# Sand rover prototype for lunar-type ground

**Who and why.** A university research group needs a four-wheeled, battery-driven rover to try out driving and mapping software on loose sand. Staff drive it to quarries and dunes and change its instruments between runs. We expect two a year.

**Driving**
- At least 0.6 m/s on the level
- Climb 20° of loose sand; hold its line across a 15° sand slope
- Turn round in a lane 4.5 m wide
- Keep all wheels on the ground with one of them on a 200 mm bank
- 120 mm of ground clearance
- Survive 1.5 kN from below on any one wheel, anywhere across its rim

**Size, mass, power**
- At most 1,300 long, 850 high and 800 mm wide, for a van and a door
- At most 45 kg, for two people to carry
- 2 hours on one charge at an average of 150 W; the group's chargers are for 48 V

**What it carries**
- 3 kg of instruments with M3 to M5 screws in no fixed pattern
- Lidar, 85 mm across, four M5 on a 66 mm circle, with a clear level view all round
- Stereo camera, 128 × 24 × 26 mm, two M4 40 mm apart
- Two radars, two wide-angle cameras
- Two radio antennas, 292 mm tall, M16 × 1 foot; four satellite antennas, M10 × 1 foot

**Field use**
- Fine blown sand, dry air up to 35 °C; electronics protected to IP5X
- Electronics reached without tools; charging with everything shut
- Drives stopped by hand from either end, or by radio; no single stuck contact or shorted wire may prevent it

**Maker.** A university workshop with machine tools, welding, sheet-metal and woodworking shops, plastics printing, a laminating bench and electronics assembly. Outside firms cast, forge, mould, extrude, cut gears and coat; standard components come from catalogues.

## Design

## What the sand and the bank ask for

I reckon with 40 kg: an estimated 37 kg of rover and 3 kg of instruments. On 20° of sand, with a rolling resistance of a quarter of the weight, the pull is 40 × 9.81 × (sin 20° + 0.25 cos 20°) = 226 N. The hard cases are one wheel struck with 1.5 kN, and one wheel 200 mm higher than the rest.

**1. Two boxes and a free joint.** A rigid body would stand on three wheels on the bank. Four steered wheels on a sprung body need four more motors and sealed pivots. At the limits of size and lane, the inner wheel must also turn about 18°. A weaving wheel, 120 mm wide over its waves, then sweeps 400 × sin 18° + 120 × cos 18° = 238 mm. Two of them leave 324 of the 800 mm for the body.

So I hang two boxes, each on its own axle, on a joint that yaws and rolls 25° each way. Different wheel speeds steer it. Pitch stays rigid, or the boxes would fold. The joint lies 370 mm from either axle, so the rear wheels follow the front ones.
- Turning: the mean radius is 370 / tan 12.5° = 1.67 m, and the outermost wheel edge runs at 2.03 m.
- Bank: 572 mm of track × sin 25° = 242 mm.

**2. A rim that pushes sideways.** A plain rim with cross bars has nothing to hold it on a side slope. My rim keeps a constant radius but weaves 28 mm to each side, twice a turn. Its faces are two cylinders of 380 mm radius that cross at right angles, so each is curved one way only. With a diameter of 400 mm the hub drum, 125 across, clears the ground by 137 mm. A 350 mm wheel would leave 112.

**3. Hollow wheels.** A solid rim alone would weigh π × (200² − 165²) mm² × 50 mm × 2.7 g/cm³ = 5.4 kg. I mill 21 rim cells and eight spoke cells from the inner side, and leave a 3 mm tread. A 0.6 mm skin closes them. It is rolled from flat sheet and bonded into a rebate behind the tread's lip, so its edge doesn't run on the ground. I estimate 2.2 kg a wheel, to be weighed.

**4. A drive inside each wall.** Each wheel has a bought 48 V actuator on its own axis, with a 101:1 strain-wave gear, brake and encoders. No chain or belt runs in the sand.
- Need: 226 N × 0.2 m = 45 N m if only one wheel grips, and 11 N m if all four do. The actuator gives 49 rated and 66 peak.
- Output flange: six M4 screws of class 12.9 hold 6 × 5.5 kN × 0.15 × 18 mm = 89 N m by friction.
- Shaft, 7075: a 6005 bearing carries it 28 mm outside the wall. A blow on the rim's outer edge acts 118 mm further out: 1.5 kN × 118 mm = 177 N m. On 25 mm with a 16 mm bore (1,277 mm³) that is 139 MPa, against a yield of about 500.
- The actuator's own bearing lies about 39 mm further in and takes 177 N m / 39 mm = 4.5 kN, so the 6005 bears 6 kN, about its static limit. The actuator's maker must confirm the shock.
- Sand: the drum overhangs the housing, and behind it a seal with dust lip runs on a hardened ring.

**5. Thin boxes that take a blow.** A box milled from solid would start as 400 × 400 × 235 mm, or 102 kg. I fold two half shells from 1.5 mm 5052 sheet and rivet them to a folded floor. The outer edge of a rim is 146 mm from the wall, so the blow bends the wall with 219 N m. A 4 mm side frame behind each drive hands this to floor and tray, and a folded truss ties both sides into one beam. I estimate 150 MPa in the frame against a yield of 193, still to be tested.

**6. A joint with a hole through it.** Power, logic, stop circuit and network cross in four cables. They lie over each other in the yaw axis, so steering bends them and doesn't stretch them. They need 27 mm of height, and the bushes in the joint's 34 mm bore leave 30. With 25° of travel no slip rings are needed. A pleated gaiter covers the gap.
- Two wheels at peak torque pitch a box with 132 N m. That puts 2.2 kN on each roll bearing (6008, 60 mm apart) and 1.5 kN on each yaw bearing (6004, 87 mm apart). They stand about 11 and 5 kN.
- With a grip of 0.8, an axle yaws the joint with 98 N × 0.8 × 572 mm = 45 N m. I design the stops for 100.
- Yaw stop: 100 N m / 71 mm / (38 × 10 mm) = 3.7 MPa on polyurethane. Roll stop: 3.8 MPa on a 25 mm buffer.
- A ribbed cross behind each inner wall spreads this to bevels, floor and deck.
- A pin locks the yaw for carrying or skid steering.

**7. Lids that hold instruments.** Each lid is a milled plate with T-slots at 20 mm pitch for M3 to M5 nuts, so screws go anywhere along a slot. A pattern that doesn't suit the pitch needs an adapter plate. Two hooks and two captive knobs squeeze a 5 mm foam gasket to 3. There is no fan, which would let dust in. The computer's 25 W go into the front lid: 25 W / (0.37 × 0.322 m² × 10 W/m²K) = 21 K above the air. Sun on the lid and the other units' heat come on top, and I still have to add them up. A mast on that lid lifts the lidar's window to 703 mm, over the antennas' 658.

**8. Power and stopping.** The pack holds 48 V × 8 Ah = 384 Wh, and is charged through a deck socket. Each lid has a stop button. Two loops of opposite polarity run through separate contacts in both buttons and the radio. A safety relay compares them, opens the contactor and removes the drives' enable signal. The brakes close, and the computer stays on.

## Making two a year

- **Sheet, 5052:** shells, floors, decks, trays and frames are laser cut, and folded where needed. Corners get reliefs, and where folded pieces meet, one of the two holes is 0.4 mm wider.
- **Milled and turned, 6061:** wheels, lids, hubs and drive housings. Eight wheels a year don't justify a casting pattern. The wheel's cells have 8.5 mm corners for a stout cutter.
- **Milled and turned, 7075:** the joint's main pieces and the drive shafts. The yaw pins are stainless steel.
- **Sintered PA12:** radar covers, antenna and camera brackets, which are hollow and carry little.
- **Bought:** actuators, bearings, seals, sensors, battery, relay, contactor, sockets, gaiter.

## Putting it together

1. Rivet shells, floor, side frames and truss; add seam strap and ribbed cross, bedded in sealant.
2. Screw on the drive housings, and slide actuators with shafts in from inside.
3. Fit sensors and brackets, then rivet in the tray.
4. Build the joint, and bolt both boxes to it.
5. Fit boards and battery; lay the cables through the joint and clamp them.
6. Fit decks, lids and wheels. Test the stop circuit with the wheels raised.

**Service.** Two knobs free a lid, and cable loops let it lift 120 mm before it is unplugged. Four nuts free a wheel. The riveted tray lies over the drives, so I expect to drill out its rivets to change an actuator.

## Check against the brief

- Size: met, 1,140 × 692 × 768 mm.
- Mass: met on estimate. I budgeted 32 kg and expect about 37; to be weighed.
- Speed: met, 35 rpm × π × 0.4 m = 0.73 m/s without slip.
- Climbing 20°: torque met; grip to be tested.
- Line across a 15° slope: to be tested.
- Lane: met without slip, 4.05 m; on loose sand to be tested. Bank: met steering straight, 242 mm; at full steering lock only about 200, so to be tested there.
- Clearance: met, 137 mm under the drums and 156 under the floor's rivets.
- 1.5 kN on one wheel: to be tested at the rim's outer edge. Missed with the joint at its roll stop, which is sized for 100 N m only: the blow turns the box with 1.5 kN × 346 mm = 519 N m. At any roll angle it can also pitch the box with 1.5 kN × 370 mm = 555 N m, or 6.4 kN on each yaw bearing, which stands 5. Before release, I have to work out how much of both the struck box's own inertia takes. The whole joint, with its stops, bearings and bolts, and the ribbed crosses must then be made strong enough for the rest, at some cost in weight. The model doesn't have this strengthening yet.
- Running time: met, 2.6 h from a new pack.
- Payload and sensor fixings, lidar's view: met, for some instruments by way of an adapter plate.
- IP5X, 35 °C and stop faults: to be tested.
- Opening without tools, charging shut: met.
- Making: not costed.

Trade-offs I accept: the yaw has no motor, so uneven grip disturbs the steering, and the lock must be set by hand. The wheels are narrow for soft sand, and each is cut from plate about 120 mm thick. If the rover fails on either slope, the joint needs a yaw drive or the wheels a wider rim; neither is in the model.

design.py (build123d, millimetres) builds the pieces and their assembly, and ends with product, the parts list, where each made piece names the folder of its shop programs. Its other words: bodies: what moves as one, the first standing still; joins: how the copies of a body hold; joints: a tree, each at 0 in the pose drawn; after: joints that move first; holds_by: the pair that keeps a setting, or hand, or load; stops: copies that meet at the end of a range; rolls: how it runs on the floor; cables: drawn only; order: each copy with the way it comes from, and how far; show: about six seconds of the product at work; along: threaded on before the wire is fixed; slings: cloth or cord fast to two bodies; carries: the load of its use; yearly: how many are made in a year; spec: the ratings, loads, sizes and flows of such a product; drives: what moves each axis; tools: tool points with their payload. Part 1 of 4:

FILE: design.py
"""Two-body sand rover: two sheet aluminium boxes on a free yaw and roll joint, and four driven wheels whose rims weave."""
import math
from collections import defaultdict
from functools import cache
from itertools import count

from build123d import *


# Boxes. In each, x runs along the axle, y from the axle toward the centre joint, z up from the ground.
BOX, BEVEL, WALL, BEND_R, SEAM = 400, 36, 1.5, 1.5, 0.4
AXLE_Z, Y_OUT, Z_FLOOR, Z_RIM = 200, -150, 158, 393
HALF, Y_MID, Y_IN = BOX / 2, Y_OUT + BOX / 2, Y_OUT + BOX
FLOOR_LIP, FLOOR_FLAT, FLOOR_EAR = 16, 162, (108, 22)  # the floor is a folded tray; its unbroken side lips rise to an ear under each drive, whose screws clamp it
FLOOR_RIVET_Z, FLOOR_RIVET_X, FLOOR_RIVET_Y = 168, (22, 110, 152), (-100, -68, 70, 135, 200)
BAR_L, BAR_W, BAR_H = 310, 10, 6  # edge bars behind the rows of screws
BAR_SIDE_SCREWS, BAR_TOP_SCREWS = (-112.5, -67.5, -22.5, 22.5, 67.5, 112.5), (-145, -75, 0, 75, 145)
BAR_INSET = WALL + BAR_W / 2
FRAME_T, FRAME_HALF, FRAME_BAR, FRAME_FOOT = 4, 55, 12, Z_FLOOR + FLOOR_EAR[1] + 0.2  # side frames; below FRAME_FOOT a rebate takes the floor's ear
FRAME_ROWS, FRAME_PAIRS, FRAME_SINGLE = (-99, -82), (185, 232, 278, 372), 325
FRAME_RIVETS = [(y, z) for y in FRAME_ROWS for z in FRAME_PAIRS] + [(FRAME_ROWS[1], FRAME_SINGLE)]
STRAP_T, STRAP_W, STRAP_WAIST = 2, 56, 26  # strap behind the outer seam
SEAM_FOOT, SEAM_TOP = Z_FLOOR + FLOOR_LIP + 0.1, Z_RIM - BAR_H - 0.1  # the seams are covered from the floor's lip to the edge bar
STRAP_RIVETS = [(x, z) for x in (-6, 6) for z in (250, 286, 322)]
RECEIVER_Z, RECEIVER_HOLES = 210.5, (40, 19)
PORT_X, PORT_Z, PLATE, PLATE_T, PLATE_HOLES = 121.5, 222.5, (70, 45), 2, (61, 36)
PORT, PORT_GASKET_T, PORT_GASKET_FITTED = (46, 24), 1, 0.8  # spare openings behind the two plates
TRAY_Z, TRAY_W, TRAY_LIP, TRAY_RIVET_Y, TRAY_RIVET_Z = 250, 113, 18, 35, 262  # the tray braces the two drives
TRAY_L = BOX - 2 * (WALL + FRAME_T)
TRAY_TOP = TRAY_Z + WALL
BRACE_LIP, BRACE_FLAT, BRACE_BAR, BRACE_KNEE = 16, 187, 14, 177  # a truss between floor, tray and side walls makes one beam of each axle
BRACE_RIVET_Y, BRACE_FOOT_X, BRACE_TOP_X, BRACE_END_Z = TRAY_W / 2 + 10, (-175, -105, -35, 35, 105, 175), (-175, -105, 105, 175), (185, 223.5, 262)
RELAY_AT, RELAY, RELAY_FEET = (-146, 240), (46, 70, 24), 60  # the safety relay hangs on the rear brace
WIDE_FEET, SMALL_X, SMALL_FEET = (208, 40), -155, 64
BOARD, BOARD_T, BOARD_X, BOARD_HOLES, BOARD_LIFT = (72, 100), 1.6, 152, (62, 90), 8
BATTERY, PAD_T, PAD_FITTED, HAT_W, SIDE_PAD = (180, 106, 75), 3, 2, 60, (56, 12)  # 48 V 8 Ah
SWITCH_AT, SWITCH, SWITCH_SCREWS = (124, 352), (50, 34), 58
SWITCH_POLE = 19  # a single-pole breaker is this thick behind its bezel, which leaves 20 under the deck sockets for their leads
GROMMET_AT, CABLE_BEND, LOOP_Y = (32, 318), 3.5, 110  # cables to a lid have loops, so that it lifts 120 before they are unplugged
PLUGS = {"link": (32, 33), "near drive": (21, 33), "far drive": (5.5, 33), "contactor": (20, -11), "battery": (14, -43), "logic": (-9, 44), "lid unit": (-10.5, 18),
         "encoder": (-26, 34), "sockets": (-26, 25), "radio": (-26, 16), "coil": (-26, 16), "network": (-26, 7), "far radar": (-26, -7), "near radar": (-26, -16),
         "stop": (-26, -25), "receiver": (-26, -34), "stop link": (13, 45), "safety relay": (-26, -7)}  # sockets on the two boards

# Deck and lid. The lid's own z = 0 is the top of its ribs.
DECK_T, GASKET_T, GASKET_FITTED, GASKET_W, DECK_LEDGE = 2, 5, 3, 8, 9  # the gasket is soft closed-cell EPDM, 15 to 25 kPa at a quarter's squeeze
LID, LID_Y, LID_H, LID_BEVEL, LID_SKIRT, SKIRT_CHAMFER = (370, 322), 26, 15, 17, 4, 1
Z_DECK = Z_RIM + DECK_T
Z_LID = Z_DECK + GASKET_FITTED + LID_H
RIB_PITCH, GROOVE_W, GROOVE_H, LID_GROOVES = 20, 6, 5, 15
T_SLOT_W, T_SLOT_LIP = 11, 1.5  # slot 6 of the 20 mm profiles: its T-nuts, M3 to M5, hold the payload
LID_SKIN, CHANNEL_W, BOSS_D, BOSS_H = 1.2, 6.5, 11, 12  # the ribs are hollow from below
BEAM_X, BEAM_W, CROSS_BEAM_W = 85, 8, 10  # beams under the front lid carry the mast
STOP_Y, STOP_HOLE, GLAND_Y = -84, 22.3, -44
UNIT, UNIT_HOLES = (108, 80), (124, 60)  # computer or converter under the lid
HOOK_X, HOOK_Y, HOOK_W, HOOK_H, HOOK_HEEL, HOOK_SCREWS, HOOK_REACH, HOOK_TOE, HOOK_LEAD = 150, 156, 26, 10, 7, 16, 4, 3, 2.5  # hooks under the lid's inner edge, near the corners, where the deck is stiff
LID_TILT, LID_SLIDE = 4.5, HOOK_REACH + 0.5  # so tilted, the lid clears the markers; so far drawn back, it is unhooked and its skirt still lies on the gasket
HOOK_EDGE, HOOK_DROP = LID_Y + LID[1] / 2 - DECK_LEDGE - HOOK_Y, Z_LID - BOSS_H - Z_RIM
KNOB_X, KNOB_Y, TAB, TAB_T, TAB_SCREWS, TAB_SCREW_Y = 120, Y_OUT + BAR_INSET, (34, 32), 3, 20, -125.5
KNOB_WAIST, KNOB_THREAD, LATCH_FLATS, LATCH_STUD, LATCH_RELIEF = (3.8, 9), 5, 11, 9, (3.8, 2.8)  # the knob's waisted stud keeps it in the tab's thread
LATCH_H, LATCH_RECESS, LATCH_DEPTH = Z_LID - Z_DECK, KNOB_WAIST[1] - TAB_T, KNOB_WAIST[1] - TAB_T + KNOB_THREAD + 1.5
SOCKET_Y, BLUE_X, YELLOW_X, BLACK_X, SOCKET_D = 224, (-48, -16, 16, 48), (-108, 108), (-140, 140), 16
SOCKET_L, SOCKET_LOOP = 13, 16.5  # the sockets' contacts end so far under their flange, and their leads turn so much lower
CHARGE_X, BATTERY_POLES, BATTERY_PORT = BLACK_X[0], {"plus": (62, 42), "minus": (76, 42)}, (46, 42)  # the rear deck's black socket away from the main switch charges the battery

# Mast and sensors
MAST_Y, MAST_D, MAST_WALL, MAST_L = 116, 48, 2.5, 264
FOOT_D, FOOT_T, FOOT_H, COLLAR_D, FOOT_PCD, FOOT_SHOULDER, LUG_W, LUG_R, LOCK_Z = 84, 6, 24, 56, 66, 4, 9, 36, 15
MAST_GLAND_Z, GUIDE_Z, GUIDE, GUIDE_T, ENTRY_Z, ENTRY_ANGLE = 33, 225, (37, 29), 3, 231, -120
LIDAR_D, LIDAR_H, LIDAR_WINDOW = 85, 59, (18, 49)
Z_LIDAR = Z_LID + MAST_L + 2 * FOOT_SHOULDER
CAMERA, CAMERA_Z, CAMERA_SCREWS, CAMERA_PLUG_X, VISOR_W, VISOR_L = (128, 24, 26), 359, 40, 48, 64, 24
RADOME, RADOME_X, RADOME_Z, RADOME_WALL, RADOME_SCREWS, RADAR_SCREWS = (74, 89, 33), 120.5, 326, 2, (63, 83), 50
LENS_Z, LENS_D, LENS_PCD, LENS_BODY_D, LENS_WALL = 346, 24, 35, 42, 3.5
CORNER_PLAN = [(-35, -22), (11, -22), (11, 20), (-4, 32), (-35, 1)]  # from the corner that the bevel cuts off
CORNER_BELOW, CORNER_ABOVE, CORNER_LIP, CORNER_SCREWS, CORNER_SCREW_Z = 23, 30, 45, 28, 26
LENS_X, POST_AT, POST_D, POST_H = -12, (-9, -6), 20, 64
LENS_BACK_OFF, LENS_DOOR = 23, (36, 43, 23.5)  # the camera goes in through the face that lies on the bevel
MOUNT_Z, MOUNT_W, MOUNT_H, MOUNT_REACH, MOUNT_SCREWS, MOUNT_WAY = 366, 40, 61, 30, (26, 44), 32
DECK_MARKERS, LID_MARKER = {"front": [(-46, -144.5)], "rear": [(-182, 196), (18, -144.5)]}, (-105, -44)
ANTENNA_H, ANTENNA_D, SLEEVE_H, SLEEVE_D = 292, 17, 76, 19
POST_INSERT, MOUNT_INSERT = (10, 14, 9), (16, 20, 12)  # thread, outside and length of the brass inserts under the antennas

# Wheel: a disc between two hollow cylinders that cross at right angles, so the rim weaves twice a turn.
WHEEL_D, TRACK, DISH_R, WAIST = 400, 572, 380, 6
GROOVES, GROOVE_D = 21, 13
SPOKES, SPOKE_W, WINDOW_R0, WINDOW_R1, WINDOW_CORNER = 8, 32, 74, 165, 6.5
SKIN, BOND, CELL_WALL, CELL_FLOOR, CELL_CORNER, CELL_SHOULDER, SPOKE_CELL, TERRACE, TERRACE_INSET = 0.6, 0.1, 1.5, 1.2, 8.5, 14, 68, 2.5, 0.1  # cells under a bonded skin
TREAD_T, TREAD_LIP, SKIN_GAP = 3, 1, 0.7  # the tread bears 1.7 kN on a stone; the skin lies in a rebate behind its lip, and epoxy fills the gap
REBATE_D = WHEEL_D - 2 * TREAD_LIP
SEAT_OUT, SEAT_IN, PILOT_D, STUD_PCD, DOWEL_R = 2.5, -1.7, 40, 90, 52.5
CAP_D, CAP_T, CAP_DISH = 110, 9, (76, 1)
CAP_HOLLOW, CAP_LUG = (105, 6), 14

# Wheel drive
ACTUATOR_D, ACTUATOR_L, CASE_PCD, CASE_PILOT, OUTPUT_D, OUTPUT_PCD, OUTPUT_PILOT = 80, 82, 70, 50, 46, 36, 20
CASE_Z = -WALL - FRAME_T
OUTPUT_Z, CASE_SINK = CASE_Z + 2, 5.5
BLOCK, BLOCK_T, BLOCK_HOLES, SPIGOT_D, NOSE_D, NOSE_Z, LIP_D, LIP_Z = (100, 74), 12, (86, 52), 55, 54, 47, 35, 50
BEARING_Z, BEARING_FLOAT = 22, 0.5  # the outer ring slides in its seat, as the actuator's own bearing locates the shaft along its axis
WHEEL_BEARING, SEAL_SLEEVE, SEAL, SEAL_Z = (25, 47, 12), (25, 30, 17), (30, 40, 7), 37  # 6005-2RS; a hardened ring IR 25 x 30 x 17 is the seal's track and the hub's shoulder
SLEEVE_Z = BEARING_Z + WHEEL_BEARING[2]
HUB_D, HUB_Z = SEAL_SLEEVE[0], SLEEVE_Z + SEAL_SLEEVE[2]
FLANGE_T, SHAFT_D, SHAFT_END, SHAFT_BORE, SHAFT_THREAD, WASHER = 5, 28, 83, (16, 48), 17, (8.4, 32, 6)
KEY, KEY_Z, KEY_DEPTH, KEYWAY = (8, 7, 28), 67, 4, 15.8  # DIN 6885 A 8 x 7
DRUM_D, DRUM_Z, DRUM_WALL, DRUM_BASE, DRUM_HUB_R, DRUM_RIB, DRUM_LUG, PILOT_H, WASHER_SEAT = 125, 48, 1.5, 2, 20.5, 3, 12, 7, 33
WASHER_Z, DRUM_BEVEL = SHAFT_END + 0.5, 1
WHEEL_Z = TRACK / 2 - HALF
DRUM_END = WHEEL_Z + SEAT_IN

# Centre joint
PIVOT_Y, PIVOT_Z, SWING = 370, 250, 25
REACH = PIVOT_Y - Y_IN
FLANGE, BOLT_SQUARE, JOINT_DOWELS, JOINT_HOLE, BACKING_T, PLATE_THICK = 100, 80, 86, 62, 8, 7
BACKING_RIB, BACKING_H, BACKING_WEB, BACKING_PAD, BACKING_FOOT, BACKING_NECK, BACKING_CORNER = 3, 20, 3, 104, 162, 32, 5.5  # the ribs' neck passes between the deck sockets
BACKING_POST_X, BACKING_POST_W = 154, 10
BACKING_SCREWS = [(e * BACKING_POST_X, PIVOT_Z + z) for e in (1, -1) for z in (-38, 0, 38)]
FOOT_SCREWS = [(x, FLOOR_RIVET_Z) for x in (-42, -14, 14, 42)]
BACKING_RIVETS = [(x, z) for x in (-6, 6) for z in (325, 365)]
ARM_W, ARM_T, ARM_Z, ARM_SCREWS, ARM_WINDOW, BAND_H, BASE_SPIGOT = 56, 14, 35, 36, (38, 24), 1.5, 18
ARM_RIM, ARM_BOSS, ARM_POCKET, ARM_POCKET_Y = (47, 2), (55, 3.5), (40, 56, 10), -62
YAW_BEARING, ROLL_BEARING = (20, 42, 12), (40, 68, 15)  # 6004-2RS, 6008-2RS
YAW_SEAL, SHIELD, SHIELD_T, LABYRINTH = (35, 42, 4), (51, 3.5), 1.5, 0.5  # against the sand, a cup overhangs each arm's raised rim, and a seal lies behind the greased gap
ROLL_SEAL, ROLL_SLEEVE, ROLL_SEAL_Z = (45, 60, 7), (40, 45, 17), 34  # behind the roll housing's greased gap a seal runs on a hardened ring, IR 40 x 45 x 17
CUBE, CUBE_W, CUBE_FRONT, CUBE_BACK, TONGUE_T, TONGUE_END = 62, 52, -16, 28, 7, -57
# Stops and lock bear 100 N m, twice what the wheels' grip on sand can give. The buffers are met flat, and then bear under 4 MPa on average.
YAW_STOP_R, YAW_FLANK, YAW_BUFFER, YAW_LUG, YAW_PLINTH = 71, 38, (28, 54, 10), (12, 44), (1.5, 2)
PRONG_R, PRONG_TIP, PRONG_ROOT, WING_X, PRONG_TOP, PRONG_FOOT, PRONG_STEP = 93, 6, 45, 35, 22, 33.5, -30
ROLL_STOP_R, ROLL_BUFFER, BUFFER_STUD, BLADE_T, EAR_T, EAR_L = 54, (25, 10), (6, 8), 9, 9, 26
LOCK_R, LOCK_PIN, LOCK_THREAD, LOCK_L, LOCK_STROKE = 48, 8, 16, 16, 8
PIN_TIP, PIN_SHOULDER, PIN_DEPTH = 14, (26, 0.5), 14
ROLL_NOSE, ROLL_BORE, ROLL_THREAD, RING_D, RING_L = -28, 34, 11, 38, 8
ROLL_COLLAR, ROLL_SEAT = (47, 3), 41  # the collar bears on the yaw block, and takes the nut's 7.5 kN and the pull between the boxes
ROLL_FIRST = CUBE_BACK + ROLL_SLEEVE[2]
ROLL_SPAN = REACH - ROLL_FIRST - ROLL_BEARING[2]
HOUSING_D, HOUSING_FRONT, ENCODER_EARS, HEAD_SCREWS = 75, 30, 49, (20, 36)
PLEATS, PLEAT_DEPTH, CUFF, CLOTH, CUFF_BAND = 10, 5, 9, 0.8, (7, 0.6)  # the gaiter has 124 of cloth between its cuffs, which come 86 apart at most
CABLE_BUSH = (30, ROLL_BORE - 0.1, BASE_SPIGOT)  # lines the two mouths between which the cables bend
HARNESS = {"link": (8, 2), "logic": (7, 10), "stop link": (5, -5), "network": (5, -10.5)}  # each cable's diameter, and its height over the axis
CLAMP_REACH, CLAMP_W, CLAMP_T, CLAMP_CAP, CLAMP_SCREWS, CLAMP_BITE = 40, 14, 10, 7, 36, 0.6

YAW = -16
PHASES = {("front", 1): 207, ("front", -1): 243, ("rear", -1): 158, ("rear", 1): 138}

TIGHT, SNUG, SLIDE = 0.02, 0.01, 0.02  # seats of pressed dowels are so much under size; seats of inner rings (k5) and of sliding outer rings (H7) so much over
SHEET_PLAY = 0.4  # where folded pieces meet, one of the two holes is so much wider
PITCH = {2.5: 0.45, 3: 0.5, 4: 0.7, 5: 0.8, 6: 1, 8: 1.25}
CLEAR = {2.5: 2.9, 3: 3.4, 4: 4.5, 5: 5.5, 6: 6.6, 8: 9}
X, Y, Z = Vector(1, 0, 0), Vector(0, 1, 0), Vector(0, 0, 1)
UPWARD, DOWNWARD = (Align.CENTER, Align.CENTER, Align.MIN), (Align.CENTER, Align.CENTER, Align.MAX)

# Sockets of the bought units: where each lies on its unit, and its way out
SWITCH_H, RADIO_H, CONTACTOR_H, RECEIVER, SWITCH_DEPTH = 26, 24, 44, (70, 46, 22), 30
SUPPLY_JACK = ((UNIT[0] / 2, PLUGS["lid unit"][1] - LID_Y, -13), X)
JACKS = {
    "Converter": {"supply": SUPPLY_JACK},
    "Computer": {"supply": SUPPLY_JACK, "network": ((-UNIT[0] / 2, 6, -29), -X), "camera": ((40, -UNIT[1] / 2, -29), -Y), **{side: ((side * UNIT[0] / 2, -14, -33), X * side) for side in (1, -1)}},
    "Network switch": {name: ((*spot, SWITCH_H), Z) for name, spot in {"lidar": (-50, -30), "computer": (-76, 32), "radio": (-76, -14), "supply": (72, 7), "rear": (0, 30)}.items()},
    "Radio": {name: ((*spot, RADIO_H), Z) for name, spot in {"network": (23, -14), "supply": (-17, 16), 1: (15, 4), -1: (0, 4)}.items()},
    "Contactor": {"coil": ((-13, 16, CONTACTOR_H), Z)},
    "Receiver": {"supply": ((15, -11.5, RECEIVER[2]), Z), "network": ((0, 10.5, RECEIVER[2]), Z), **{side: ((side * RECEIVER[0] / 2, 0, 11.5), X * side) for side in (1, -1)}},
    "Safety relay": {"board": ((0, RELAY[1] / 2, RELAY[2] / 2), Y)},
    "Main switch": {"battery": ((16, 0, -WALL - SWITCH_DEPTH), -Z), "board": ((-16, 0, -WALL - SWITCH_DEPTH), -Z)},
    "Radar": {"supply": ((0, 0, 0), -Z)},
    "Stereo camera": {"computer": ((CAMERA_PLUG_X, 0, 0), -Z)},
    "Lidar": {"network": ((0, 0.5 - LIDAR_D / 2, 9), -Y)},
}


# ---------------------------------------------------------------- places, sketches and features that recur
def polar(r, angle):
    return r * math.cos(math.radians(angle)), r * math.sin(math.radians(angle))


def ring(pcd, number, start=0):
    return [polar(pcd / 2, start + 360 * k / number) for k in range(number)]


def corners(size, centre=(0, 0)):
    return [(centre[0] + i * size[0] / 2, centre[1] + j * size[1] / 2) for i in (-1, 1) for j in (-1, 1)]


def at(point, way=Z, x=None):
    """A place whose z points that way."""
    return Location(Plane(point, x_dir=x or (Y if abs(Vector(way).X) > 0.9 else X), z_dir=way))


def on(points, z, way=Z):
    return [at((x, y, z), way) for x, y in points]


def end_wall(y, x, z):
    """A place on the outside of an end wall; its own y is up."""
    return at((x, y, z), Y * math.copysign(1, y), X * -math.copysign(1, y))


def side_wall(side, y, z):
    return at((side * HALF, y, z), X * side, Y * side)


def bevel_wall(side, end, across, z):
    """A place on one of the four bevels; end is -1 at the outer end and 1 at the inner."""
    out = Vector(side, end).normalized()
    return at(Vector(side * (HALF - BEVEL / 2), Y_MID + end * (HALF - BEVEL / 2), z) + Z.cross(out) * across, out, Z.cross(out))


def behind(place, depth):
    """The place so far behind a face, looking the other way."""
    return place * Pos(0, 0, -depth) * Rot(180, 0, 0)


def holes(places, d, depth):
    with Locations(*places):
        Cylinder(d / 2, depth, align=DOWNWARD, mode=Mode.SUBTRACT)


def blind_threads(places, size, depth):
    holes(places, size, depth)
    holes(places, round((size - PITCH[size]) * 20) / 20, depth + 1.5 * PITCH[size] + 0.05)


def countersinks(places, size):
    with Locations(*places):
        Cone(0, 1.12 * size, 1.12 * size, align=DOWNWARD, mode=Mode.SUBTRACT)


def rounds(points, d, z0, z1):
    with Locations(*[(x, y, z0) for x, y in points]):
        Cylinder(d / 2, z1 - z0, align=UPWARD)


def brick(size, z0, z1, centre=(0, 0), r=0, mode=Mode.ADD):
    with BuildSketch(Plane.XY.offset(z0)) as s:
        with Locations(centre):
            RectangleRounded(*size, r) if r else Rectangle(*size)
    extrude(s.sketch, amount=z1 - z0, dir=Z, mode=mode)


def turned(*points):
    """Revolves a half section of (radius, z) about z."""
    with BuildSketch(Plane.XZ) as s:
        with BuildLine():
            Polyline(*points, close=True)
        make_face()
    revolve(s.sketch, Axis.Z)


def octagon(size, bevel, centre=(0, 0), inset=0, r=0):
    with BuildSketch() as s:
        with Locations(centre):
            Rectangle(size[0] - 2 * inset, size[1] - 2 * inset)
        chamfer(s.vertices(), bevel - inset * (2 - math.sqrt(2)))
        if r:
            fillet(s.vertices(), r)
    return s.sketch


def sector(r0, r1, angle, web):
    """The room between two radii and two webs that lie at 0 and at angle."""
    with BuildSketch() as s:
        Circle(r1)
        Circle(r0, mode=Mode.SUBTRACT)
        Polygon((0, 0), (2 * r1, 0), polar(2 * r1, angle), align=None, mode=Mode.INTERSECT)
        with PolarLocations(r1 / 2, 2, angular_range=2 * angle):
            Rectangle(1.2 * r1, web, mode=Mode.SUBTRACT)
    return s.sketch


def folded(*points):
    """The section of a bent sheet, whose metal lies to the left of this line."""
    line = [Vector(p) for p in points]
    lefts = [Z.cross(b - a).normalized() for a, b in zip(line, line[1:])]
    pairs = list(zip(lefts[:1] + lefts, lefts + lefts[-1:]))
    other = [p + (a + b) * WALL / (1 + a.dot(b)) for p, (a, b) in zip(line, pairs)]
    with BuildSketch() as s:
        with BuildLine():
            Polyline(*line, *other[::-1], close=True)
        make_face()
        for p, q, (a, b) in list(zip(line, other, pairs))[1:-1]:
            outside, inside = (p, q) if a.cross(b).Z > 0 else (q, p)
            fillet(s.vertices().sort_by_distance(outside)[0], BEND_R + WALL)
            fillet(s.vertices().sort_by_distance(inside)[0], BEND_R)
    return s.sketch


def lip(out, distance, start, end, height):
    """A flange that is folded up from a sheet on z = 0, with its outside so far along out."""
    plane = Plane(out * distance, x_dir=out, z_dir=out.cross(Z)).offset(start)
    extrude(plane * folded((-2 * (BEND_R + WALL), 0), (0, 0), (0, height)), amount=end - start, dir=plane.z_dir)


# ---------------------------------------------------------------- where the fastenings of a box lie
def floor_rivets():
    return ([end_wall(y, s * x, FLOOR_RIVET_Z) for y, row in ((Y_OUT, FLOOR_RIVET_X), (Y_IN, FLOOR_RIVET_X[1:])) for s in (1, -1) for x in row]
            + [side_wall(s, y, FLOOR_RIVET_Z) for s in (1, -1) for y in FLOOR_RIVET_Y])


def bars():
    """Three edge bars, and last the backing plate's rail."""
    return [Pos(0, Y_MID, Z_RIM) * Rot(0, 0, angle) * Pos(0, WALL - HALF, 0) for angle in (-90, 0, 90, 180)]


def bar_side_screws():
    return [bar * at((x, -WALL, -BAR_H / 2), -Y) for bar in bars() for x in BAR_SIDE_SCREWS]


def deck_screws():
    return [bar * Pos(x, BAR_W / 2, DECK_T) for bar in bars() for x in BAR_TOP_SCREWS]


def frame_rivets():
    return [side_wall(s, y, z) for s in (1, -1) for y, z in FRAME_RIVETS]


def tray_rivets():
    return [side_wall(s, e * TRAY_RIVET_Y, TRAY_RIVET_Z) for s in (1, -1) for e in (1, -1)]


def brace_end_rivets():
    return [side_wall(s, BRACE_RIVET_Y, z) for s in (1, -1) for z in BRACE_END_Z]


def brace_foot_rivets():
    return on([(x, BRACE_RIVET_Y) for x in BRACE_FOOT_X], Z_FLOOR, -Z)


def brace_top_rivets():
    return [end_wall(TRAY_W / 2 + WALL, x, TRAY_RIVET_Z) for x in BRACE_TOP_X]


def on_end(y, points):
    return [end_wall(y, x, z) for x, z in points]


def on_drive(side, points, z=0):
    return [side_wall(side, 0, AXLE_Z) * Pos(x, y, z) for x, y in points]


def corner_screws(side):
    return [bevel_wall(side, -1, e * CORNER_SCREWS / 2, LENS_Z + CORNER_SCREW_Z) for e in (1, -1)]


def mount_screws(side):
    return [bevel_wall(side, 1, across, MOUNT_Z - down) for across, down in MOUNT_HOLES]


def radar_screws(side):
    return on_end(Y_OUT, [(side * RADOME_X, RADOME_Z + e * RADAR_SCREWS / 2) for e in (1, -1)])


MOUNT_HOLES = corners(MOUNT_SCREWS, (0, MOUNT_WAY))
CAMERA_HOLES = [(e * CAMERA_SCREWS / 2, CAMERA_Z) for e in (1, -1)]
SWITCH_HOLES = [(SWITCH_AT[0] + e * SWITCH_SCREWS / 2, SWITCH_AT[1]) for e in (1, -1)]
JOINT_BOLTS, JOINT_PINS = corners((BOLT_SQUARE, BOLT_SQUARE)), ring(JOINT_DOWELS, 2)
SMALL_HOLES = [(SMALL_X, e * SMALL_FEET / 2) for e in (1, -1)]
BRACE, RELAY_PLACE = end_wall(TRAY_W / 2, 0, AXLE_Z), end_wall(TRAY_W / 2 + WALL, *RELAY_AT)
RELAY_HOLES = [RELAY_PLACE * spot for spot in on(ring(RELAY_FEET, 2), 0)]


# ---------------------------------------------------------------- boxes
def shell(side, front):
    """Half of a box's wall, from the middle of one end to the middle of the other."""
    line = [(SEAM / 2, Y_OUT), (HALF - BEVEL, Y_OUT), (HALF, Y_OUT + BEVEL), (HALF, Y_IN - BEVEL), (HALF - BEVEL, Y_IN), (SEAM / 2, Y_IN)]
    joint = lambda points: on_end(Y_IN, [(x, PIVOT_Z + z) for x, z in points])
    drilled = [
        (3.1, floor_rivets() + frame_rivets() + brace_end_rivets() + on_end(Y_OUT, STRAP_RIVETS) + on_end(Y_IN, BACKING_RIVETS)), (4.1, tray_rivets()), (CLEAR[3] + SHEET_PLAY, bar_side_screws()),
        (CLEAR[4] + SHEET_PLAY, on_end(Y_OUT, corners(RECEIVER_HOLES, (0, RECEIVER_Z))) + on_end(Y_IN, BACKING_SCREWS + FOOT_SCREWS)), (CLEAR[4], on_drive(side, ring(CASE_PCD, 6))),
        (CLEAR[5], on_drive(side, corners(BLOCK_HOLES))), (SPIGOT_D + 0.3, on_drive(side, [(0, 0)])),
        (CLEAR[8], joint(JOINT_BOLTS)), (CLEAR[6], joint(JOINT_PINS)), (JOINT_HOLE, joint([(0, 0)])),
        (4, corner_screws(side)), (12, [bevel_wall(side, -1, 0, LENS_Z)])]
    if front:
        drilled += [
            (4.2, on_end(Y_OUT, corners(PLATE_HOLES, (side * PORT_X, PORT_Z)))), (CLEAR[4] + SHEET_PLAY, on_end(Y_OUT, CAMERA_HOLES)), (CLEAR[3], radar_screws(side)),
            (4, on_end(Y_OUT, corners(RADOME_SCREWS, (side * RADOME_X, RADOME_Z))) + mount_screws(side)), (8, on_end(Y_IN, [GROMMET_AT])),
            (12, on_end(Y_OUT, [(side * RADOME_X, RADOME_Z), (CAMERA_PLUG_X, CAMERA_Z)]) + [bevel_wall(side, 1, 0, MOUNT_Z - MOUNT_WAY)])]
    elif side > 0:
        drilled += [(CLEAR[3], on_end(Y_IN, SWITCH_HOLES))]
    with BuildPart() as p:
        extrude(Plane.XY.offset(Z_FLOOR) * folded(*[(side * x, y) for x, y in line[::side]]), amount=Z_RIM - Z_FLOOR, dir=Z)
        for d, places in drilled:
            holes([place * Pos(0, 0, 1) for place in places], d, WALL + 2)
        if front or side > 0:
            with BuildSketch(Plane(end_wall(Y_OUT, side * PORT_X, PORT_Z) if front else end_wall(Y_IN, *SWITCH_AT))):
                RectangleRounded(*(PORT if front else (SWITCH[0] + 0.5, SWITCH[1] + 0.5)), 3)
            extrude(amount=2 * WALL, both=True, mode=Mode.SUBTRACT)
    return p.part


@cache
def make_front_left_shell():
    return shell(1, True)


@cache
def make_front_right_shell():
    return shell(-1, True)


@cache
def make_rear_right_shell():
    return shell(1, False)


@cache
def make_rear_left_shell():
    return shell(-1, False)


@cache
def make_floor():
    """Its origin lies under the middle of the box."""
    inside, bend = HALF - WALL, BEND_R + WALL
    with BuildPart() as p:
        with BuildSketch() as s:
            Rectangle(2 * (inside - bend), 2 * (inside - bend))
            chamfer(s.vertices(), BEVEL - 6.5)
        extrude(amount=WALL)
        for out in (X, Y, -X, -Y):
            lip(out, inside, -FLOOR_FLAT, FLOOR_FLAT, FLOOR_LIP)
        for side in (1, -1):
            lip(X * side, inside, *[side * Y_MID + e * FLOOR_EAR[0] / 2 for e in (-1, 1)], FLOOR_EAR[1])
        drives = lambda points: on_drive(1, points) + on_drive(-1, points)
        for d, places in ((3.1 + SHEET_PLAY, floor_rivets()), (3.1, brace_foot_rivets()), (CLEAR[4] + SHEET_PLAY, on_end(Y_IN, FOOT_SCREWS) + drives(ring(CASE_PCD, 6))),
                          (CLEAR[5] + SHEET_PLAY, drives(corners(BLOCK_HOLES))), (SPIGOT_D + 0.3 + SHEET_PLAY, drives([(0, 0)]))):
            holes([Pos(0, -Y_MID, -Z_FLOOR) * place for place in places], d, 2 * WALL + 1)
    return p.part


@cache
def make_corner_sealant():
    """A bead that closes the floor's reliefs in one corner against the sand."""
    with BuildPart() as p:
        with BuildSketch():
            add(octagon((BOX, BOX), BEVEL, inset=WALL, r=BEND_R))
            Polygon((FLOOR_FLAT, HALF), (FLOOR_FLAT, HALF - 9), (HALF - 9, FLOOR_FLAT), (HALF, FLOOR_FLAT), (HALF, HALF), align=None, mode=Mode.INTERSECT)
        extrude(amount=4, dir=Z)
    return p.part


@cache
def make_edge_bar():
    with BuildPart() as p:
        Box(BAR_L, BAR_W, BAR_H, align=(Align.CENTER, Align.MIN, Align.MAX))
        holes([at((x, 0, -BAR_H / 2), -Y) for x in BAR_SIDE_SCREWS], 3, BAR_W)
        holes(on([(x, BAR_W / 2) for x in BAR_TOP_SCREWS], 0), 3, BAR_H)
        holes(on([(e * KNOB_X, BAR_W / 2) for e in (1, -1)], 0), 5, BAR_H)
    return p.part


def side_frame(side):
    """Its y is the height over the axle, and its z = FRAME_T lies on the wall. It clamps the floor's ear to the wall, and hands a wheel's moment to floor and tray: 100 MPa at 146 N m."""
    (outer, post), half = FRAME_ROWS, FRAME_BAR / 2
    floor, foot, knee = (z - AXLE_Z for z in (Z_FLOOR + WALL + BEND_R, FRAME_FOOT, TRAY_Z + TRAY_LIP))
    first, *others = (z - AXLE_Z for z in FRAME_PAIRS)
    bars = [(-FRAME_HALF, FRAME_HALF, floor, knee), (post - half, post + half, foot, others[-1]), (outer - half, 0, foot, first + half), (post, 0, knee - FRAME_BAR, knee)]
    with BuildPart() as p:
        with BuildSketch() as s:
            for x0, x1, y0, y1 in bars + [(outer - half, post + half, y - half, y + half) for y in others]:
                with Locations((x0, y0)):
                    Rectangle(x1 - x0, y1 - y0, align=Align.MIN)
            fillet(s.vertices().filter_by(lambda v: v.Y > foot + 1), 3)
        extrude(amount=FRAME_T)
        brick((2 * FRAME_HALF, foot - floor), FRAME_T - WALL, FRAME_T, (0, (foot + floor) / 2), mode=Mode.SUBTRACT)
        holes(on([(0, 0)], FRAME_T), SPIGOT_D + 0.3, FRAME_T)
        holes(on(ring(CASE_PCD, 6), FRAME_T), CLEAR[4], FRAME_T)
        holes(on(corners(BLOCK_HOLES), FRAME_T), CLEAR[5], FRAME_T)
        holes(on([(y, z - AXLE_Z) for y, z in FRAME_RIVETS], FRAME_T), 3.3, FRAME_T)
        holes(on([(e * TRAY_RIVET_Y, TRAY_RIVET_Z - AXLE_Z) for e in (1, -1)], FRAME_T), 4.3, FRAME_T)
        if side < 0:
            mirror(about=Plane.YZ, mode=Mode.REPLACE)
    return p.part


@cache
def make_side_frame():
    return side_frame(1)


@cache
def make_opposite_side_frame():
    return side_frame(-1)


@cache
def make_axle_brace():
    """Its z = 0 lies on the tray's lip, and its y is the height over the axle. It keeps the tray from swaying when one wheel alone is struck."""
    inside, bend, node = HALF - WALL, BEND_R + WALL, BRACE_FLAT / 2
    floor, knee, top = (z - AXLE_Z for z in (Z_FLOOR + WALL, BRACE_KNEE, TRAY_Z + TRAY_LIP))
    low, high = floor + BRACE_BAR / 2, top - BRACE_BAR / 2
    with BuildPart() as p:
        with BuildSketch():
            Polygon(*mirrored([(BRACE_FLAT, floor + bend), (inside - bend, knee), (inside - bend, top)]), align=None)
        extrude(amount=WALL)
        lip(-Y, -floor, -BRACE_FLAT, BRACE_FLAT, BRACE_LIP)
        for side in (1, -1):
            lip(X * side, inside, *sorted(-side * y for y in (knee, top)), BRACE_LIP)
        for x, base, tip in ((-node, low, high), (0, high, low), (node, low, high)):
            with BuildSketch():
                Polygon((x - node, base), (x + node, base), (x, tip), align=None)
                offset(amount=-BRACE_BAR / 2 - 5)
                offset(amount=5)
            extrude(amount=WALL, dir=Z, mode=Mode.SUBTRACT)
        holes([BRACE.inverse() * place for place in brace_end_rivets() + brace_foot_rivets() + brace_top_rivets()], 3.1 + SHEET_PLAY, 2 * WALL + 1)
        holes([BRACE.inverse() * place for place in RELAY_HOLES], 5.4, WALL)
    return p.part


@cache
def make_seam_strap():
    """Its y is the height over the ground."""
    with BuildPart() as p:
        with BuildSketch() as s:
            with Locations((0, (SEAM_FOOT + SEAM_TOP) / 2)):
                Rectangle(STRAP_WAIST, SEAM_TOP - SEAM_FOOT)
            with Locations((0, RECEIVER_Z)):
                Rectangle(STRAP_W, 2 * RECEIVER_HOLES[1])
            with Locations((0, CAMERA_Z)):
                Rectangle(STRAP_W, 20)
            fillet(s.vertices(), 3)
        extrude(amount=STRAP_T)
        holes(on(STRAP_RIVETS, STRAP_T), 3.1 + SHEET_PLAY, STRAP_T)
        holes(on(corners(RECEIVER_HOLES, (0, RECEIVER_Z)) + CAMERA_HOLES, STRAP_T), CLEAR[4], STRAP_T)
    return p.part


POST_TAPS, FOOT_TAPS, BACKING_HOLES = ([(x, z - PIVOT_Z) for x, z in points] for points in (BACKING_SCREWS, FOOT_SCREWS, BACKING_RIVETS))
HEAD_HOLES, CLAMP_HOLES = ([(e * HEAD_SCREWS[0] / 2, up * HEAD_SCREWS[1]) for e in (1, -1)] for up in (1, -1))
RAIL_Y, REBATE_Y = Z_RIM - PIVOT_Z, SEAM_FOOT - PIVOT_Z
RAIL_TAPS = [(x, RAIL_Y - BAR_H / 2) for x in BAR_SIDE_SCREWS]


def mirrored(right):
    return right + [(-x, y) for x, y in right[::-1]]


def backing_outline(rail):
    """The cross of ribs, with or without the rail under the deck."""
    edge, foot, end, neck = BACKING_PAD / 2, BACKING_FOOT - PIVOT_Z, BACKING_POST_X + BACKING_POST_W / 2, BACKING_NECK + BACKING_RIB / 2
    head = [(BAR_L / 2, RAIL_Y - BAR_H), (BAR_L / 2, RAIL_Y)] if rail else [(neck, RAIL_Y)]
    with BuildSketch() as s:
        Polygon(*mirrored([(edge, foot), (edge, -edge), (end, -edge), (end, edge), (edge, edge), (neck, RAIL_Y - BAR_H), *head]), align=None)
        fillet(s.vertices().filter_by(lambda v: abs(v.X) < edge + 1 and foot + 1 < v.Y < RAIL_Y - 1), BACKING_CORNER)
    return s.sketch


def backing_pockets():
    """(outline, from, to) of the rooms between the ribs, in depths from the wall; those that reach 0 are windows."""
    edge, inner, post, neck, strip = BACKING_PAD / 2, BACKING_PAD / 2 - BACKING_RIB, BACKING_POST_X - BACKING_POST_W / 2, BACKING_NECK - BACKING_RIB / 2, STRAP_WAIST / 2
    under, free = RAIL_Y - BAR_H, 20

    def room(*points):
        with BuildSketch() as s:
            Polygon(*points, align=None)
            fillet(s.vertices(), BACKING_CORNER)
        return s.sketch

    def bay(x0, x1, y0, y1):
        return room((x0, y0), (x1, y0), (x1, y1), (x0, y1))

    rooms = [(bay(-inner, inner, -inner, inner), BACKING_H, BACKING_T),
             (bay(-inner, inner, BACKING_FOOT - PIVOT_Z - free, -edge), BACKING_H, BACKING_T), (bay(-inner, inner, REBATE_Y + 3, -edge), BACKING_T, BACKING_WEB),
             (room(*mirrored([(inner, edge), (neck, under), (neck - 3, under + free)])), BACKING_H, BAR_W), (room(*mirrored([(inner, edge), (neck, under)])), BAR_W, BACKING_WEB)]
    sides = [(bay(edge, post + BACKING_POST_W + free, -inner, inner), BACKING_H, BACKING_T), (bay(edge, post, -inner, inner), BACKING_T, 0),
             (room((strip, edge), (inner, edge), (neck, under), (strip, under)), BACKING_WEB, 0)]
    return rooms + [(outline.mirror(Plane.YZ) if e < 0 else outline, *depths) for outline, *depths in sides for e in (1, -1)]


@cache
def make_backing_plate():
    """A ribbed cross behind the inner wall, which lies on its z = BACKING_T. It covers the seam, and takes the joint's moments to both bevels, the floor and the deck: 100 MPa at 100 N m."""
    with BuildPart() as p:
        extrude(Pos(0, 0, BACKING_T) * backing_outline(False), amount=-BACKING_H, dir=Z)
        extrude(Pos(0, 0, BACKING_T) * backing_outline(True), amount=-BAR_W, dir=Z)
        for outline, start, end in backing_pockets():
            extrude(Pos(0, 0, BACKING_T - start) * outline, amount=start - end, dir=Z, mode=Mode.SUBTRACT)
        brick((BACKING_PAD, FLOOR_LIP), BACKING_T - WALL, BACKING_T, (0, REBATE_Y - FLOOR_LIP / 2), mode=Mode.SUBTRACT)
        for points, d in (([(0, 0)], JOINT_HOLE), (JOINT_BOLTS, CLEAR[8]), (JOINT_PINS, 6.2), (POST_TAPS + FOOT_TAPS, 4), (HEAD_HOLES + CLAMP_HOLES + RAIL_TAPS, 3), (BACKING_HOLES, 3.3)):
            holes(on(points, BACKING_T), d, BAR_W)
        holes([at((x, RAIL_Y, BACKING_T - BAR_W / 2), Y) for x in BAR_TOP_SCREWS], 3, BAR_H)
    return p.part


@cache
def make_tray():
    bend = BEND_R + WALL
    with BuildPart() as p:
        brick((TRAY_L - 2 * bend, TRAY_W - 2 * bend), 0, WALL)
        for e in (1, -1):
            lip(Y * e, TRAY_W / 2, bend + 2 - TRAY_L / 2, TRAY_L / 2 - bend - 2, TRAY_LIP)
            lip(X * e, TRAY_L / 2, bend + 2 - TRAY_W / 2, TRAY_W / 2 - bend - 2, TRAY_LIP)
            brick((72, 72), 0, WALL, (e * 44, 0), 10, Mode.SUBTRACT)
        holes([Pos(0, 0, -TRAY_Z) * place for place in tray_rivets()], 4.1 + SHEET_PLAY, 2 * WALL + FRAME_T + 1)
        holes([Pos(0, 0, -TRAY_Z) * place for place in brace_top_rivets()], 3.1, 2 * WALL + 1)
        holes(on(corners(WIDE_FEET) + SMALL_HOLES, WALL), 5.4, WALL)
        holes(on(corners(BOARD_HOLES, (BOARD_X, 0)), WALL), 4.2, WALL)
    return p.part


@cache
def make_battery_strap():
    leg, foot, top = BATTERY[0] / 2 + PAD_FITTED, WIDE_FEET[0] / 2 + 8, BATTERY[2] + PAD_FITTED
    with BuildPart() as p:
        extrude(Plane.XZ * folded((-foot, 0), (-leg, 0), (-leg, top), (leg, top), (leg, 0), (foot, 0)), amount=HAT_W / 2, both=True)
        holes(on(corners(WIDE_FEET), WALL), CLEAR[4], WALL)
    return p.part


@cache
def make_battery_pad():
    with BuildPart() as p:
        brick((BATTERY[0] - 10, HAT_W), 0, PAD_T, r=3)
    return p.part


@cache
def make_side_pad():
    """Four of them centre the battery between the tray's lips and the strap's legs."""
    with BuildPart() as p:
        brick(SIDE_PAD, 0, PAD_T, r=2)
    return p.part


def bare_board():
    with BuildPart() as p:
        brick(BOARD, 0, BOARD_T, r=3)
        holes(on(corners(BOARD_HOLES), BOARD_T), 3.2, BOARD_T)
    return p.part


@cache
def make_power_board():
    """Two holes take the pegs of the converter's socket."""
    with BuildPart() as p:
        add(bare_board())
        holes(on([(PLUGS["lid unit"][0] + 2.1, PLUGS["lid unit"][1] + e * 8) for e in (1, -1)], BOARD_T), 3, BOARD_T)
    return p.part


@cache
def make_junction_board():
    return bare_board()


@cache
def make_port_cover():
    with BuildPart() as p:
        brick(PLATE, 0, PLATE_T, r=3)
        holes(on(corners(PLATE_HOLES), PLATE_T), CLEAR[3], PLATE_T)
    return p.part


@cache
def make_port_gasket():
    with BuildPart() as p:
        brick(PLATE, 0, PORT_GASKET_T, r=3)
        brick(PORT, 0, PORT_GASKET_T, r=3, mode=Mode.SUBTRACT)
        holes(on(corners(PLATE_HOLES), PORT_GASKET_T), CLEAR[3], PORT_GASKET_T)
    return p.part


# ---------------------------------------------------------------- deck and lid
def lid_outline(inset=0, r=0):
    return octagon(LID, LID_BEVEL, (0, LID_Y), inset, r)


@cache
def make_deck():
    with BuildPart() as p:
        with BuildSketch():
            add(octagon((BOX, BOX), BEVEL, (0, Y_MID), r=BEND_R + WALL))
            add(lid_outline(DECK_LEDGE, 6), mode=Mode.SUBTRACT)
        extrude(amount=DECK_T)
        holes([Pos(0, 0, -Z_RIM) * place for place in deck_screws()], CLEAR[3] + SHEET_PLAY, DECK_T)
        holes(on([(e * KNOB_X, KNOB_Y) for e in (1, -1)], DECK_T), CLEAR[5], DECK_T)
        holes(on([(x, SOCKET_Y) for x in BLUE_X + YELLOW_X + BLACK_X], DECK_T), SOCKET_D + 0.3, DECK_T)
    return p.part


@cache
def make_lid_gasket():
    with BuildPart() as p:
        with BuildSketch():
            add(lid_outline(r=3))
            add(lid_outline(GASKET_W, 3), mode=Mode.SUBTRACT)
        extrude(amount=GASKET_T)
    return p.part


MAST_HOLES = [(x, MAST_Y + y) for x, y in ring(FOOT_PCD, 4, 45)]
CROSS_BEAM_Y = [y for x, y in MAST_HOLES if x > 0]
UNIT_TAPS = corners(UNIT_HOLES, (0, LID_Y))
HOOK_TAPS = [(s * HOOK_X + e * HOOK_SCREWS / 2, HOOK_Y) for s in (1, -1) for e in (1, -1)]
TAB_TAPS = [(s * KNOB_X + e * TAB_SCREWS / 2, TAB_SCREW_Y) for s in (1, -1) for e in (1, -1)]


def runs(y, end, lands):
    """(y, from x, to x) for what is left of a line across the lid by its lands, each (x, y, half length, half width)."""
    start, left = -end, []
    for x0, x1 in sorted((x - a, x + a) for x, y0, a, b in lands if abs(y - y0) <= b) + [(end, end)]:
        left += [(y, start, x0)] * (x0 - start > CHANNEL_W)
        start = max(start, x1)
    return left


def lid_grooves(mast):
    lands = [(0, STOP_Y, 14, 10), (0, GLAND_Y, 6, 10)] + [(0, MAST_Y, 29, 30)] * mast
    return [run for k in range(LID_GROOVES) for run in runs(LID_Y + RIB_PITCH * (k - (LID_GROOVES - 1) / 2), LID[0] / 2 + T_SLOT_W, lands)]


def lid_channels(mast):
    lands = [(0, STOP_Y, 18, 0), (0, GLAND_Y, 10, 0), (0, LID_Y, 72, 30), (HOOK_X, HOOK_Y, 18, 0), (-HOOK_X, HOOK_Y, 18, 0)]
    if mast:
        lands += [(0, MAST_Y, 33, 0), *[(0, y, BEAM_X, RIB_PITCH / 2) for y in CROSS_BEAM_Y], *[(e * BEAM_X, LID_Y, BEAM_W / 2 + 0.5, LID[1]) for e in (1, -1)]]
    return [run for k in range(1, LID_GROOVES) for run in runs(LID_Y + RIB_PITCH * (k - LID_GROOVES / 2), LID[0] / 2 - LID_SKIRT - 2, lands)]


def slots(lines, width, undercut=0):
    with BuildSketch() as s:
        for y, x0, x1 in lines:
            with Locations(((x0 + x1) / 2, y)):
                SlotOverall(x1 - x0 + undercut, width + undercut)
    return s.sketch

def lid_rooms(mast):
    """The hollow underside, between the skirt and the beams."""
    with BuildSketch() as s:
        add(lid_outline(LID_SKIRT))
        if mast:
            with Locations((BEAM_X, LID_Y), (-BEAM_X, LID_Y)):
                Rectangle(BEAM_W, LID[1], mode=Mode.SUBTRACT)
            with Locations(*[(0, y) for y in CROSS_BEAM_Y]):
                Rectangle(2 * BEAM_X, CROSS_BEAM_W, mode=Mode.SUBTRACT)
        fillet(s.vertices(), 8)
    return s.sketch


def lid_bosses():
    with BuildSketch() as s:
        with Locations(*UNIT_TAPS):
            Circle(BOSS_D / 2)
        with Locations((HOOK_X, HOOK_Y), (-HOOK_X, HOOK_Y)):
            SlotCenterToCenter(HOOK_SCREWS, BOSS_D)
    return s.sketch


def lid(mast):
    under = -GROOVE_H - LID_SKIN
    with BuildPart() as p:
        extrude(lid_outline(r=3), amount=-LID_H, dir=Z)
        chamfer(p.edges().group_by(Axis.Z)[0], SKIRT_CHAMFER)
        extrude(slots(lid_grooves(mast), GROOVE_W), amount=-GROOVE_H, dir=Z, mode=Mode.SUBTRACT)
        extrude(Pos(0, 0, -GROOVE_H) * slots(lid_grooves(mast), GROOVE_W, T_SLOT_W - GROOVE_W), amount=GROOVE_H - T_SLOT_LIP, dir=Z, mode=Mode.SUBTRACT)
        extrude(Pos(0, 0, under) * lid_rooms(mast), amount=-LID_H, dir=Z, mode=Mode.SUBTRACT)
        extrude(Pos(0, 0, under) * slots(lid_channels(mast), CHANNEL_W), amount=GROOVE_H, dir=Z, mode=Mode.SUBTRACT)
        extrude(Pos(0, 0, under) * lid_bosses(), amount=-BOSS_H - under, dir=Z)
        holes(on([(0, STOP_Y)], 0), STOP_HOLE, LID_H)
        holes(on([(0, GLAND_Y)], 0), 8, LID_H)
        holes(on(TAB_TAPS, 0), 3, LID_H)
        blind_threads(on(UNIT_TAPS + HOOK_TAPS, -BOSS_H, -Z), 4, 8)
        if mast:
            holes(on(MAST_HOLES, 0), 5, LID_H)
    return p.part


@cache
def make_front_lid():
    return lid(True)


@cache
def make_rear_lid():
    return lid(False)


@cache
def make_lid_tab():
    """Its origin is under the knob, whose tip is screwed through the M5 thread there."""
    screws = on([(e * TAB_SCREWS / 2, TAB_SCREW_Y - KNOB_Y) for e in (1, -1)], TAB_T)
    with BuildPart() as p:
        brick(TAB, 0, TAB_T, (0, TAB[1] / 2 - 8), 5)
        holes(on([(0, 0)], TAB_T), 5, TAB_T)
        holes(screws, CLEAR[3], TAB_T)
        countersinks(screws, 3)
    return p.part


@cache
def make_lid_hook():
    """Its origin is on the lid's boss; its toe lies under the deck, and has a lead-in."""
    toe, sole = HOOK_EDGE + HOOK_REACH, HOOK_DROP + HOOK_TOE
    with BuildPart() as p:
        with BuildSketch(Plane.YZ):
            Polygon((-HOOK_HEEL, 0), (-HOOK_HEEL, -HOOK_H), (HOOK_HEEL, -HOOK_H), (HOOK_HEEL, -sole), (toe, -sole), (toe, -HOOK_DROP - HOOK_LEAD), (toe - HOOK_LEAD, -HOOK_DROP),
                    (HOOK_EDGE - 3, -HOOK_DROP), (HOOK_EDGE - 3, 0), align=None)
        extrude(amount=HOOK_W / 2, both=True)
        holes(on(ring(HOOK_SCREWS, 2), 0), CLEAR[4], HOOK_H)
    return p.part


@cache
def make_latch_post():
    """Screwed into the edge bar. Undone, the knob's thread lies in the recess at its top, under the tab."""
    d, relief = LATCH_RELIEF
    with BuildPart() as p:
        hexagon(LATCH_FLATS, 0, LATCH_H)
        turned(*shank(5, LATCH_STUD), (2.5, -relief), (d / 2, -relief), (d / 2, 0), (0, 0))
        holes(on([(0, 0)], LATCH_H), CLEAR[5], LATCH_RECESS)
        blind_threads(on([(0, 0)], LATCH_H), 5, LATCH_DEPTH)
    return p.part


# ---------------------------------------------------------------- mast and sensor mounts
@cache
def make_mast_tube():
    with BuildPart() as p:
        Cylinder(MAST_D / 2, MAST_L, align=UPWARD)
        holes(on([(0, 0)], MAST_L), MAST_D - 2 * MAST_WALL, MAST_L)
        holes([at((0, -MAST_D / 2, MAST_GLAND_Z), -Y)], 8, 2 * MAST_WALL)
        holes([at((*polar(MAST_D / 2, ENTRY_ANGLE), ENTRY_Z), (*polar(1, ENTRY_ANGLE), 0), Z)], 12, 2 * MAST_WALL)
    return p.part


@cache
def make_mast_flange():
    """Foot and head of the mast. The tube is bonded in, and locked by a set screw in the lug."""
    with BuildPart() as p:
        with BuildSketch() as s:
            Circle(COLLAR_D / 2)
            Rectangle(LUG_W, LUG_R, align=(Align.CENTER, Align.MAX))
            fillet(s.vertices().filter_by(lambda v: -LUG_R + 1 < v.Y < -1), 4.5)
        extrude(amount=FOOT_H)
        Cylinder(FOOT_D / 2, FOOT_T, align=UPWARD)
        holes(on([(0, 0)], FOOT_H), MAST_D + 0.2, FOOT_H - FOOT_SHOULDER)
        holes(on([(0, 0)], FOOT_H), MAST_D - 2 * MAST_WALL, FOOT_H)
        holes(on(ring(FOOT_PCD, 4, 45), FOOT_T), CLEAR[5], FOOT_T)
        holes([at((0, -LUG_R, LOCK_Z), -Y)], 4, LUG_R)
    return p.part


@cache
def make_cable_guide():
    """Its spigot lines the hole through which the lidar's cable goes into the mast."""
    mouth = at((*polar(MAST_D / 2 + 1, ENTRY_ANGLE), ENTRY_Z - GUIDE_Z), (*polar(1, ENTRY_ANGLE), 0), Z)
    with BuildPart() as p:
        with BuildSketch(Plane.XZ):
            RectangleRounded(*GUIDE, 5)
        extrude(amount=MAST_D)
        Cylinder(MAST_D / 2 + GUIDE_T, MAST_D, mode=Mode.INTERSECT)
        Cylinder(MAST_D / 2 + 0.05, MAST_D, mode=Mode.SUBTRACT)
        with Locations(mouth):
            Cylinder(5.7, MAST_WALL + 3, align=DOWNWARD)
        holes([mouth * Pos(0, 0, GUIDE_T)], 6, MAST_D / 2)
    return p.part


@cache
def make_camera_visor():
    """Lies between wall and camera, and reaches over the camera. Its z points away from the wall, its y up."""
    top = CAMERA[1] / 2 + WALL + 0.3
    with BuildPart() as p:
        extrude(Plane.YZ * folded((-CAMERA[1] / 2, 0), (top, 0), (top, VISOR_L)), amount=VISOR_W / 2, both=True)
        holes(on(ring(CAMERA_SCREWS, 2), WALL), CLEAR[4], WALL)
    return p.part


@cache
def make_radome():
    """The posts for its screws stand out above and below."""
    with BuildPart() as p:
        brick(RADOME[:2], 0, RADOME[2], r=4)
        chamfer(p.edges().group_by(Axis.Z)[-1], 2.5)
        brick([size - 2 * RADOME_WALL for size in RADOME[:2]], 0, RADOME[2] - RADOME_WALL - 0.5, r=2, mode=Mode.SUBTRACT)
        rounds(corners(RADOME_SCREWS), 12, 0, RADOME[2])
        holes(on(corners(RADOME_SCREWS), 0, -Z), 2.8, 14)
    return p.part


def corner_bracket(side, lens):
    """Its origin is the corner that the bevel cuts off, at the height of the lens."""
    front = CORNER_PLAN[0][1]
    with BuildPart() as p:
        with BuildSketch(Plane.XY.offset(-CORNER_BELOW)) as s:
            Polygon(*CORNER_PLAN, align=None)
            fillet(s.vertices().group_by(Axis.Y)[0], 2)
        extrude(amount=CORNER_BELOW + CORNER_ABOVE)
        with Locations(Pos(-HALF, -Y_OUT, 0) * bevel_wall(1, -1, -2, CORNER_ABOVE)):
            Box(40, CORNER_LIP - CORNER_ABOVE, 6, align=(Align.CENTER, Align.MIN, Align.MIN))
        rounds([POST_AT], POST_D, CORNER_ABOVE, POST_H)
        holes([at((LENS_X, front + LENS_WALL, 0), -Y)], LENS_BODY_D + 0.6, LENS_BACK_OFF + 7.5)
        with BuildSketch(Plane(Pos(-HALF, -Y_OUT, 0) * bevel_wall(1, -1, -3, 0))):
            RectangleRounded(*LENS_DOOR[:2], 14)
        extrude(amount=LENS_DOOR[2], mode=Mode.SUBTRACT)
        holes(on([POST_AT], POST_H), POST_INSERT[0] + 0.5, POST_H)
        holes(on([POST_AT], POST_H), POST_INSERT[1] + 0.2, POST_INSERT[2])
        holes([behind(Pos(-HALF, -Y_OUT, -LENS_Z) * place, 0) for place in corner_screws(1)], 2.8, 13)
        if lens:
            face = at((LENS_X, front, 0), -Y)
            holes([face], LENS_D + 0.5, LENS_WALL)
            holes([face * Pos(x, y) for x, y in ring(LENS_PCD, 4)], CLEAR[2.5], LENS_WALL)
        if side < 0:
            mirror(about=Plane.YZ, mode=Mode.REPLACE)
    return p.part


@cache
def make_left_lens_bracket():
    return corner_bracket(1, True)


@cache
def make_right_lens_bracket():
    return corner_bracket(-1, True)


@cache
def make_right_post_bracket():
    return corner_bracket(1, False)


@cache
def make_left_post_bracket():
    return corner_bracket(-1, False)


@cache
def make_antenna_mount():
    """Its origin is the foot of the antenna; its back lies toward +y."""
    with BuildPart() as p:
        with BuildSketch():
            Circle(MOUNT_W / 2)
            Rectangle(MOUNT_W, MOUNT_REACH, align=(Align.CENTER, Align.MIN))
        extrude(amount=-MOUNT_H)
        chamfer(p.edges().group_by(Axis.Z)[0].filter_by(lambda e: e.center().Y < MOUNT_REACH - 1), 4)
        holes(on([(0, 0)], 0), MOUNT_INSERT[0], MOUNT_WAY + 8)
        holes(on([(0, 0)], 0), MOUNT_INSERT[1] + 0.2, MOUNT_INSERT[2])
        holes([at((0, MOUNT_REACH, -MOUNT_WAY), Y)], 14, MOUNT_REACH)
        holes([at((0, MOUNT_REACH, -MOUNT_WAY), Y)], 16, 2)
        holes([at((across, MOUNT_REACH, -down), Y) for across, down in MOUNT_HOLES], 2.8, 14)
    return p.part


# ---------------------------------------------------------------- wheel and drive
def dish(u):
    """The height of one face over the wheel's middle plane, so far across its trough."""
    return WAIST / 2 + DISH_R - math.sqrt(DISH_R ** 2 - u ** 2)


def dish_reach(half):
    """How far across the trough the face has risen to that height."""
    return math.sqrt(DISH_R ** 2 - (DISH_R + WAIST / 2 - half) ** 2)


@cache
def wheel_window():
    with BuildSketch() as s:
        add(sector(WINDOW_R0, WINDOW_R1, 360 / SPOKES, SPOKE_W))
        fillet(s.vertices(), WINDOW_CORNER)
    return s.sketch


@cache
def wheel_outline():
    with BuildSketch() as s:
        Circle(WHEEL_D / 2)
        with PolarLocations(WHEEL_D / 2, GROOVES):
            Circle(GROOVE_D / 2, mode=Mode.SUBTRACT)
        with PolarLocations(0, SPOKES):
            add(wheel_window(), mode=Mode.SUBTRACT)
    return s.sketch


@cache
def rim_cell():
    with BuildSketch() as s:
        add(sector(WINDOW_R1 + CELL_WALL, WHEEL_D / 2 - TREAD_T, 360 / GROOVES, CELL_WALL))
        fillet(s.vertices().sort_by_distance((0, 0, 0))[2:], CELL_SHOULDER)
        fillet(s.vertices().sort_by_distance((0, 0, 0))[:2], CELL_CORNER)
    return s.sketch


@cache
def spoke_cell():
    end = WINDOW_R1 - CELL_WALL / 2
    with BuildSketch() as s:
        with Locations(((SPOKE_CELL + end) / 2, 0)):
            RectangleRounded(end - SPOKE_CELL, SPOKE_W - 2 * CELL_WALL, CELL_CORNER)
    return s.sketch


@cache
def wheel_cells():
    """(outline, angle, floor) of each cell; its flat floor comes as near the outer face as it may."""
    cells = [(rim_cell(), 360 * k / GROOVES) for k in range(GROOVES)] + [(spoke_cell(), 360 * k / SPOKES) for k in range(SPOKES)]
    spans = [cell.rotate(Axis.Z, angle).bounding_box() for cell, angle in cells]
    return [(*cell, round(dish(max(b.min.X, -b.max.X, 0)) - CELL_FLOOR, 1)) for cell, b in zip(cells, spans)]
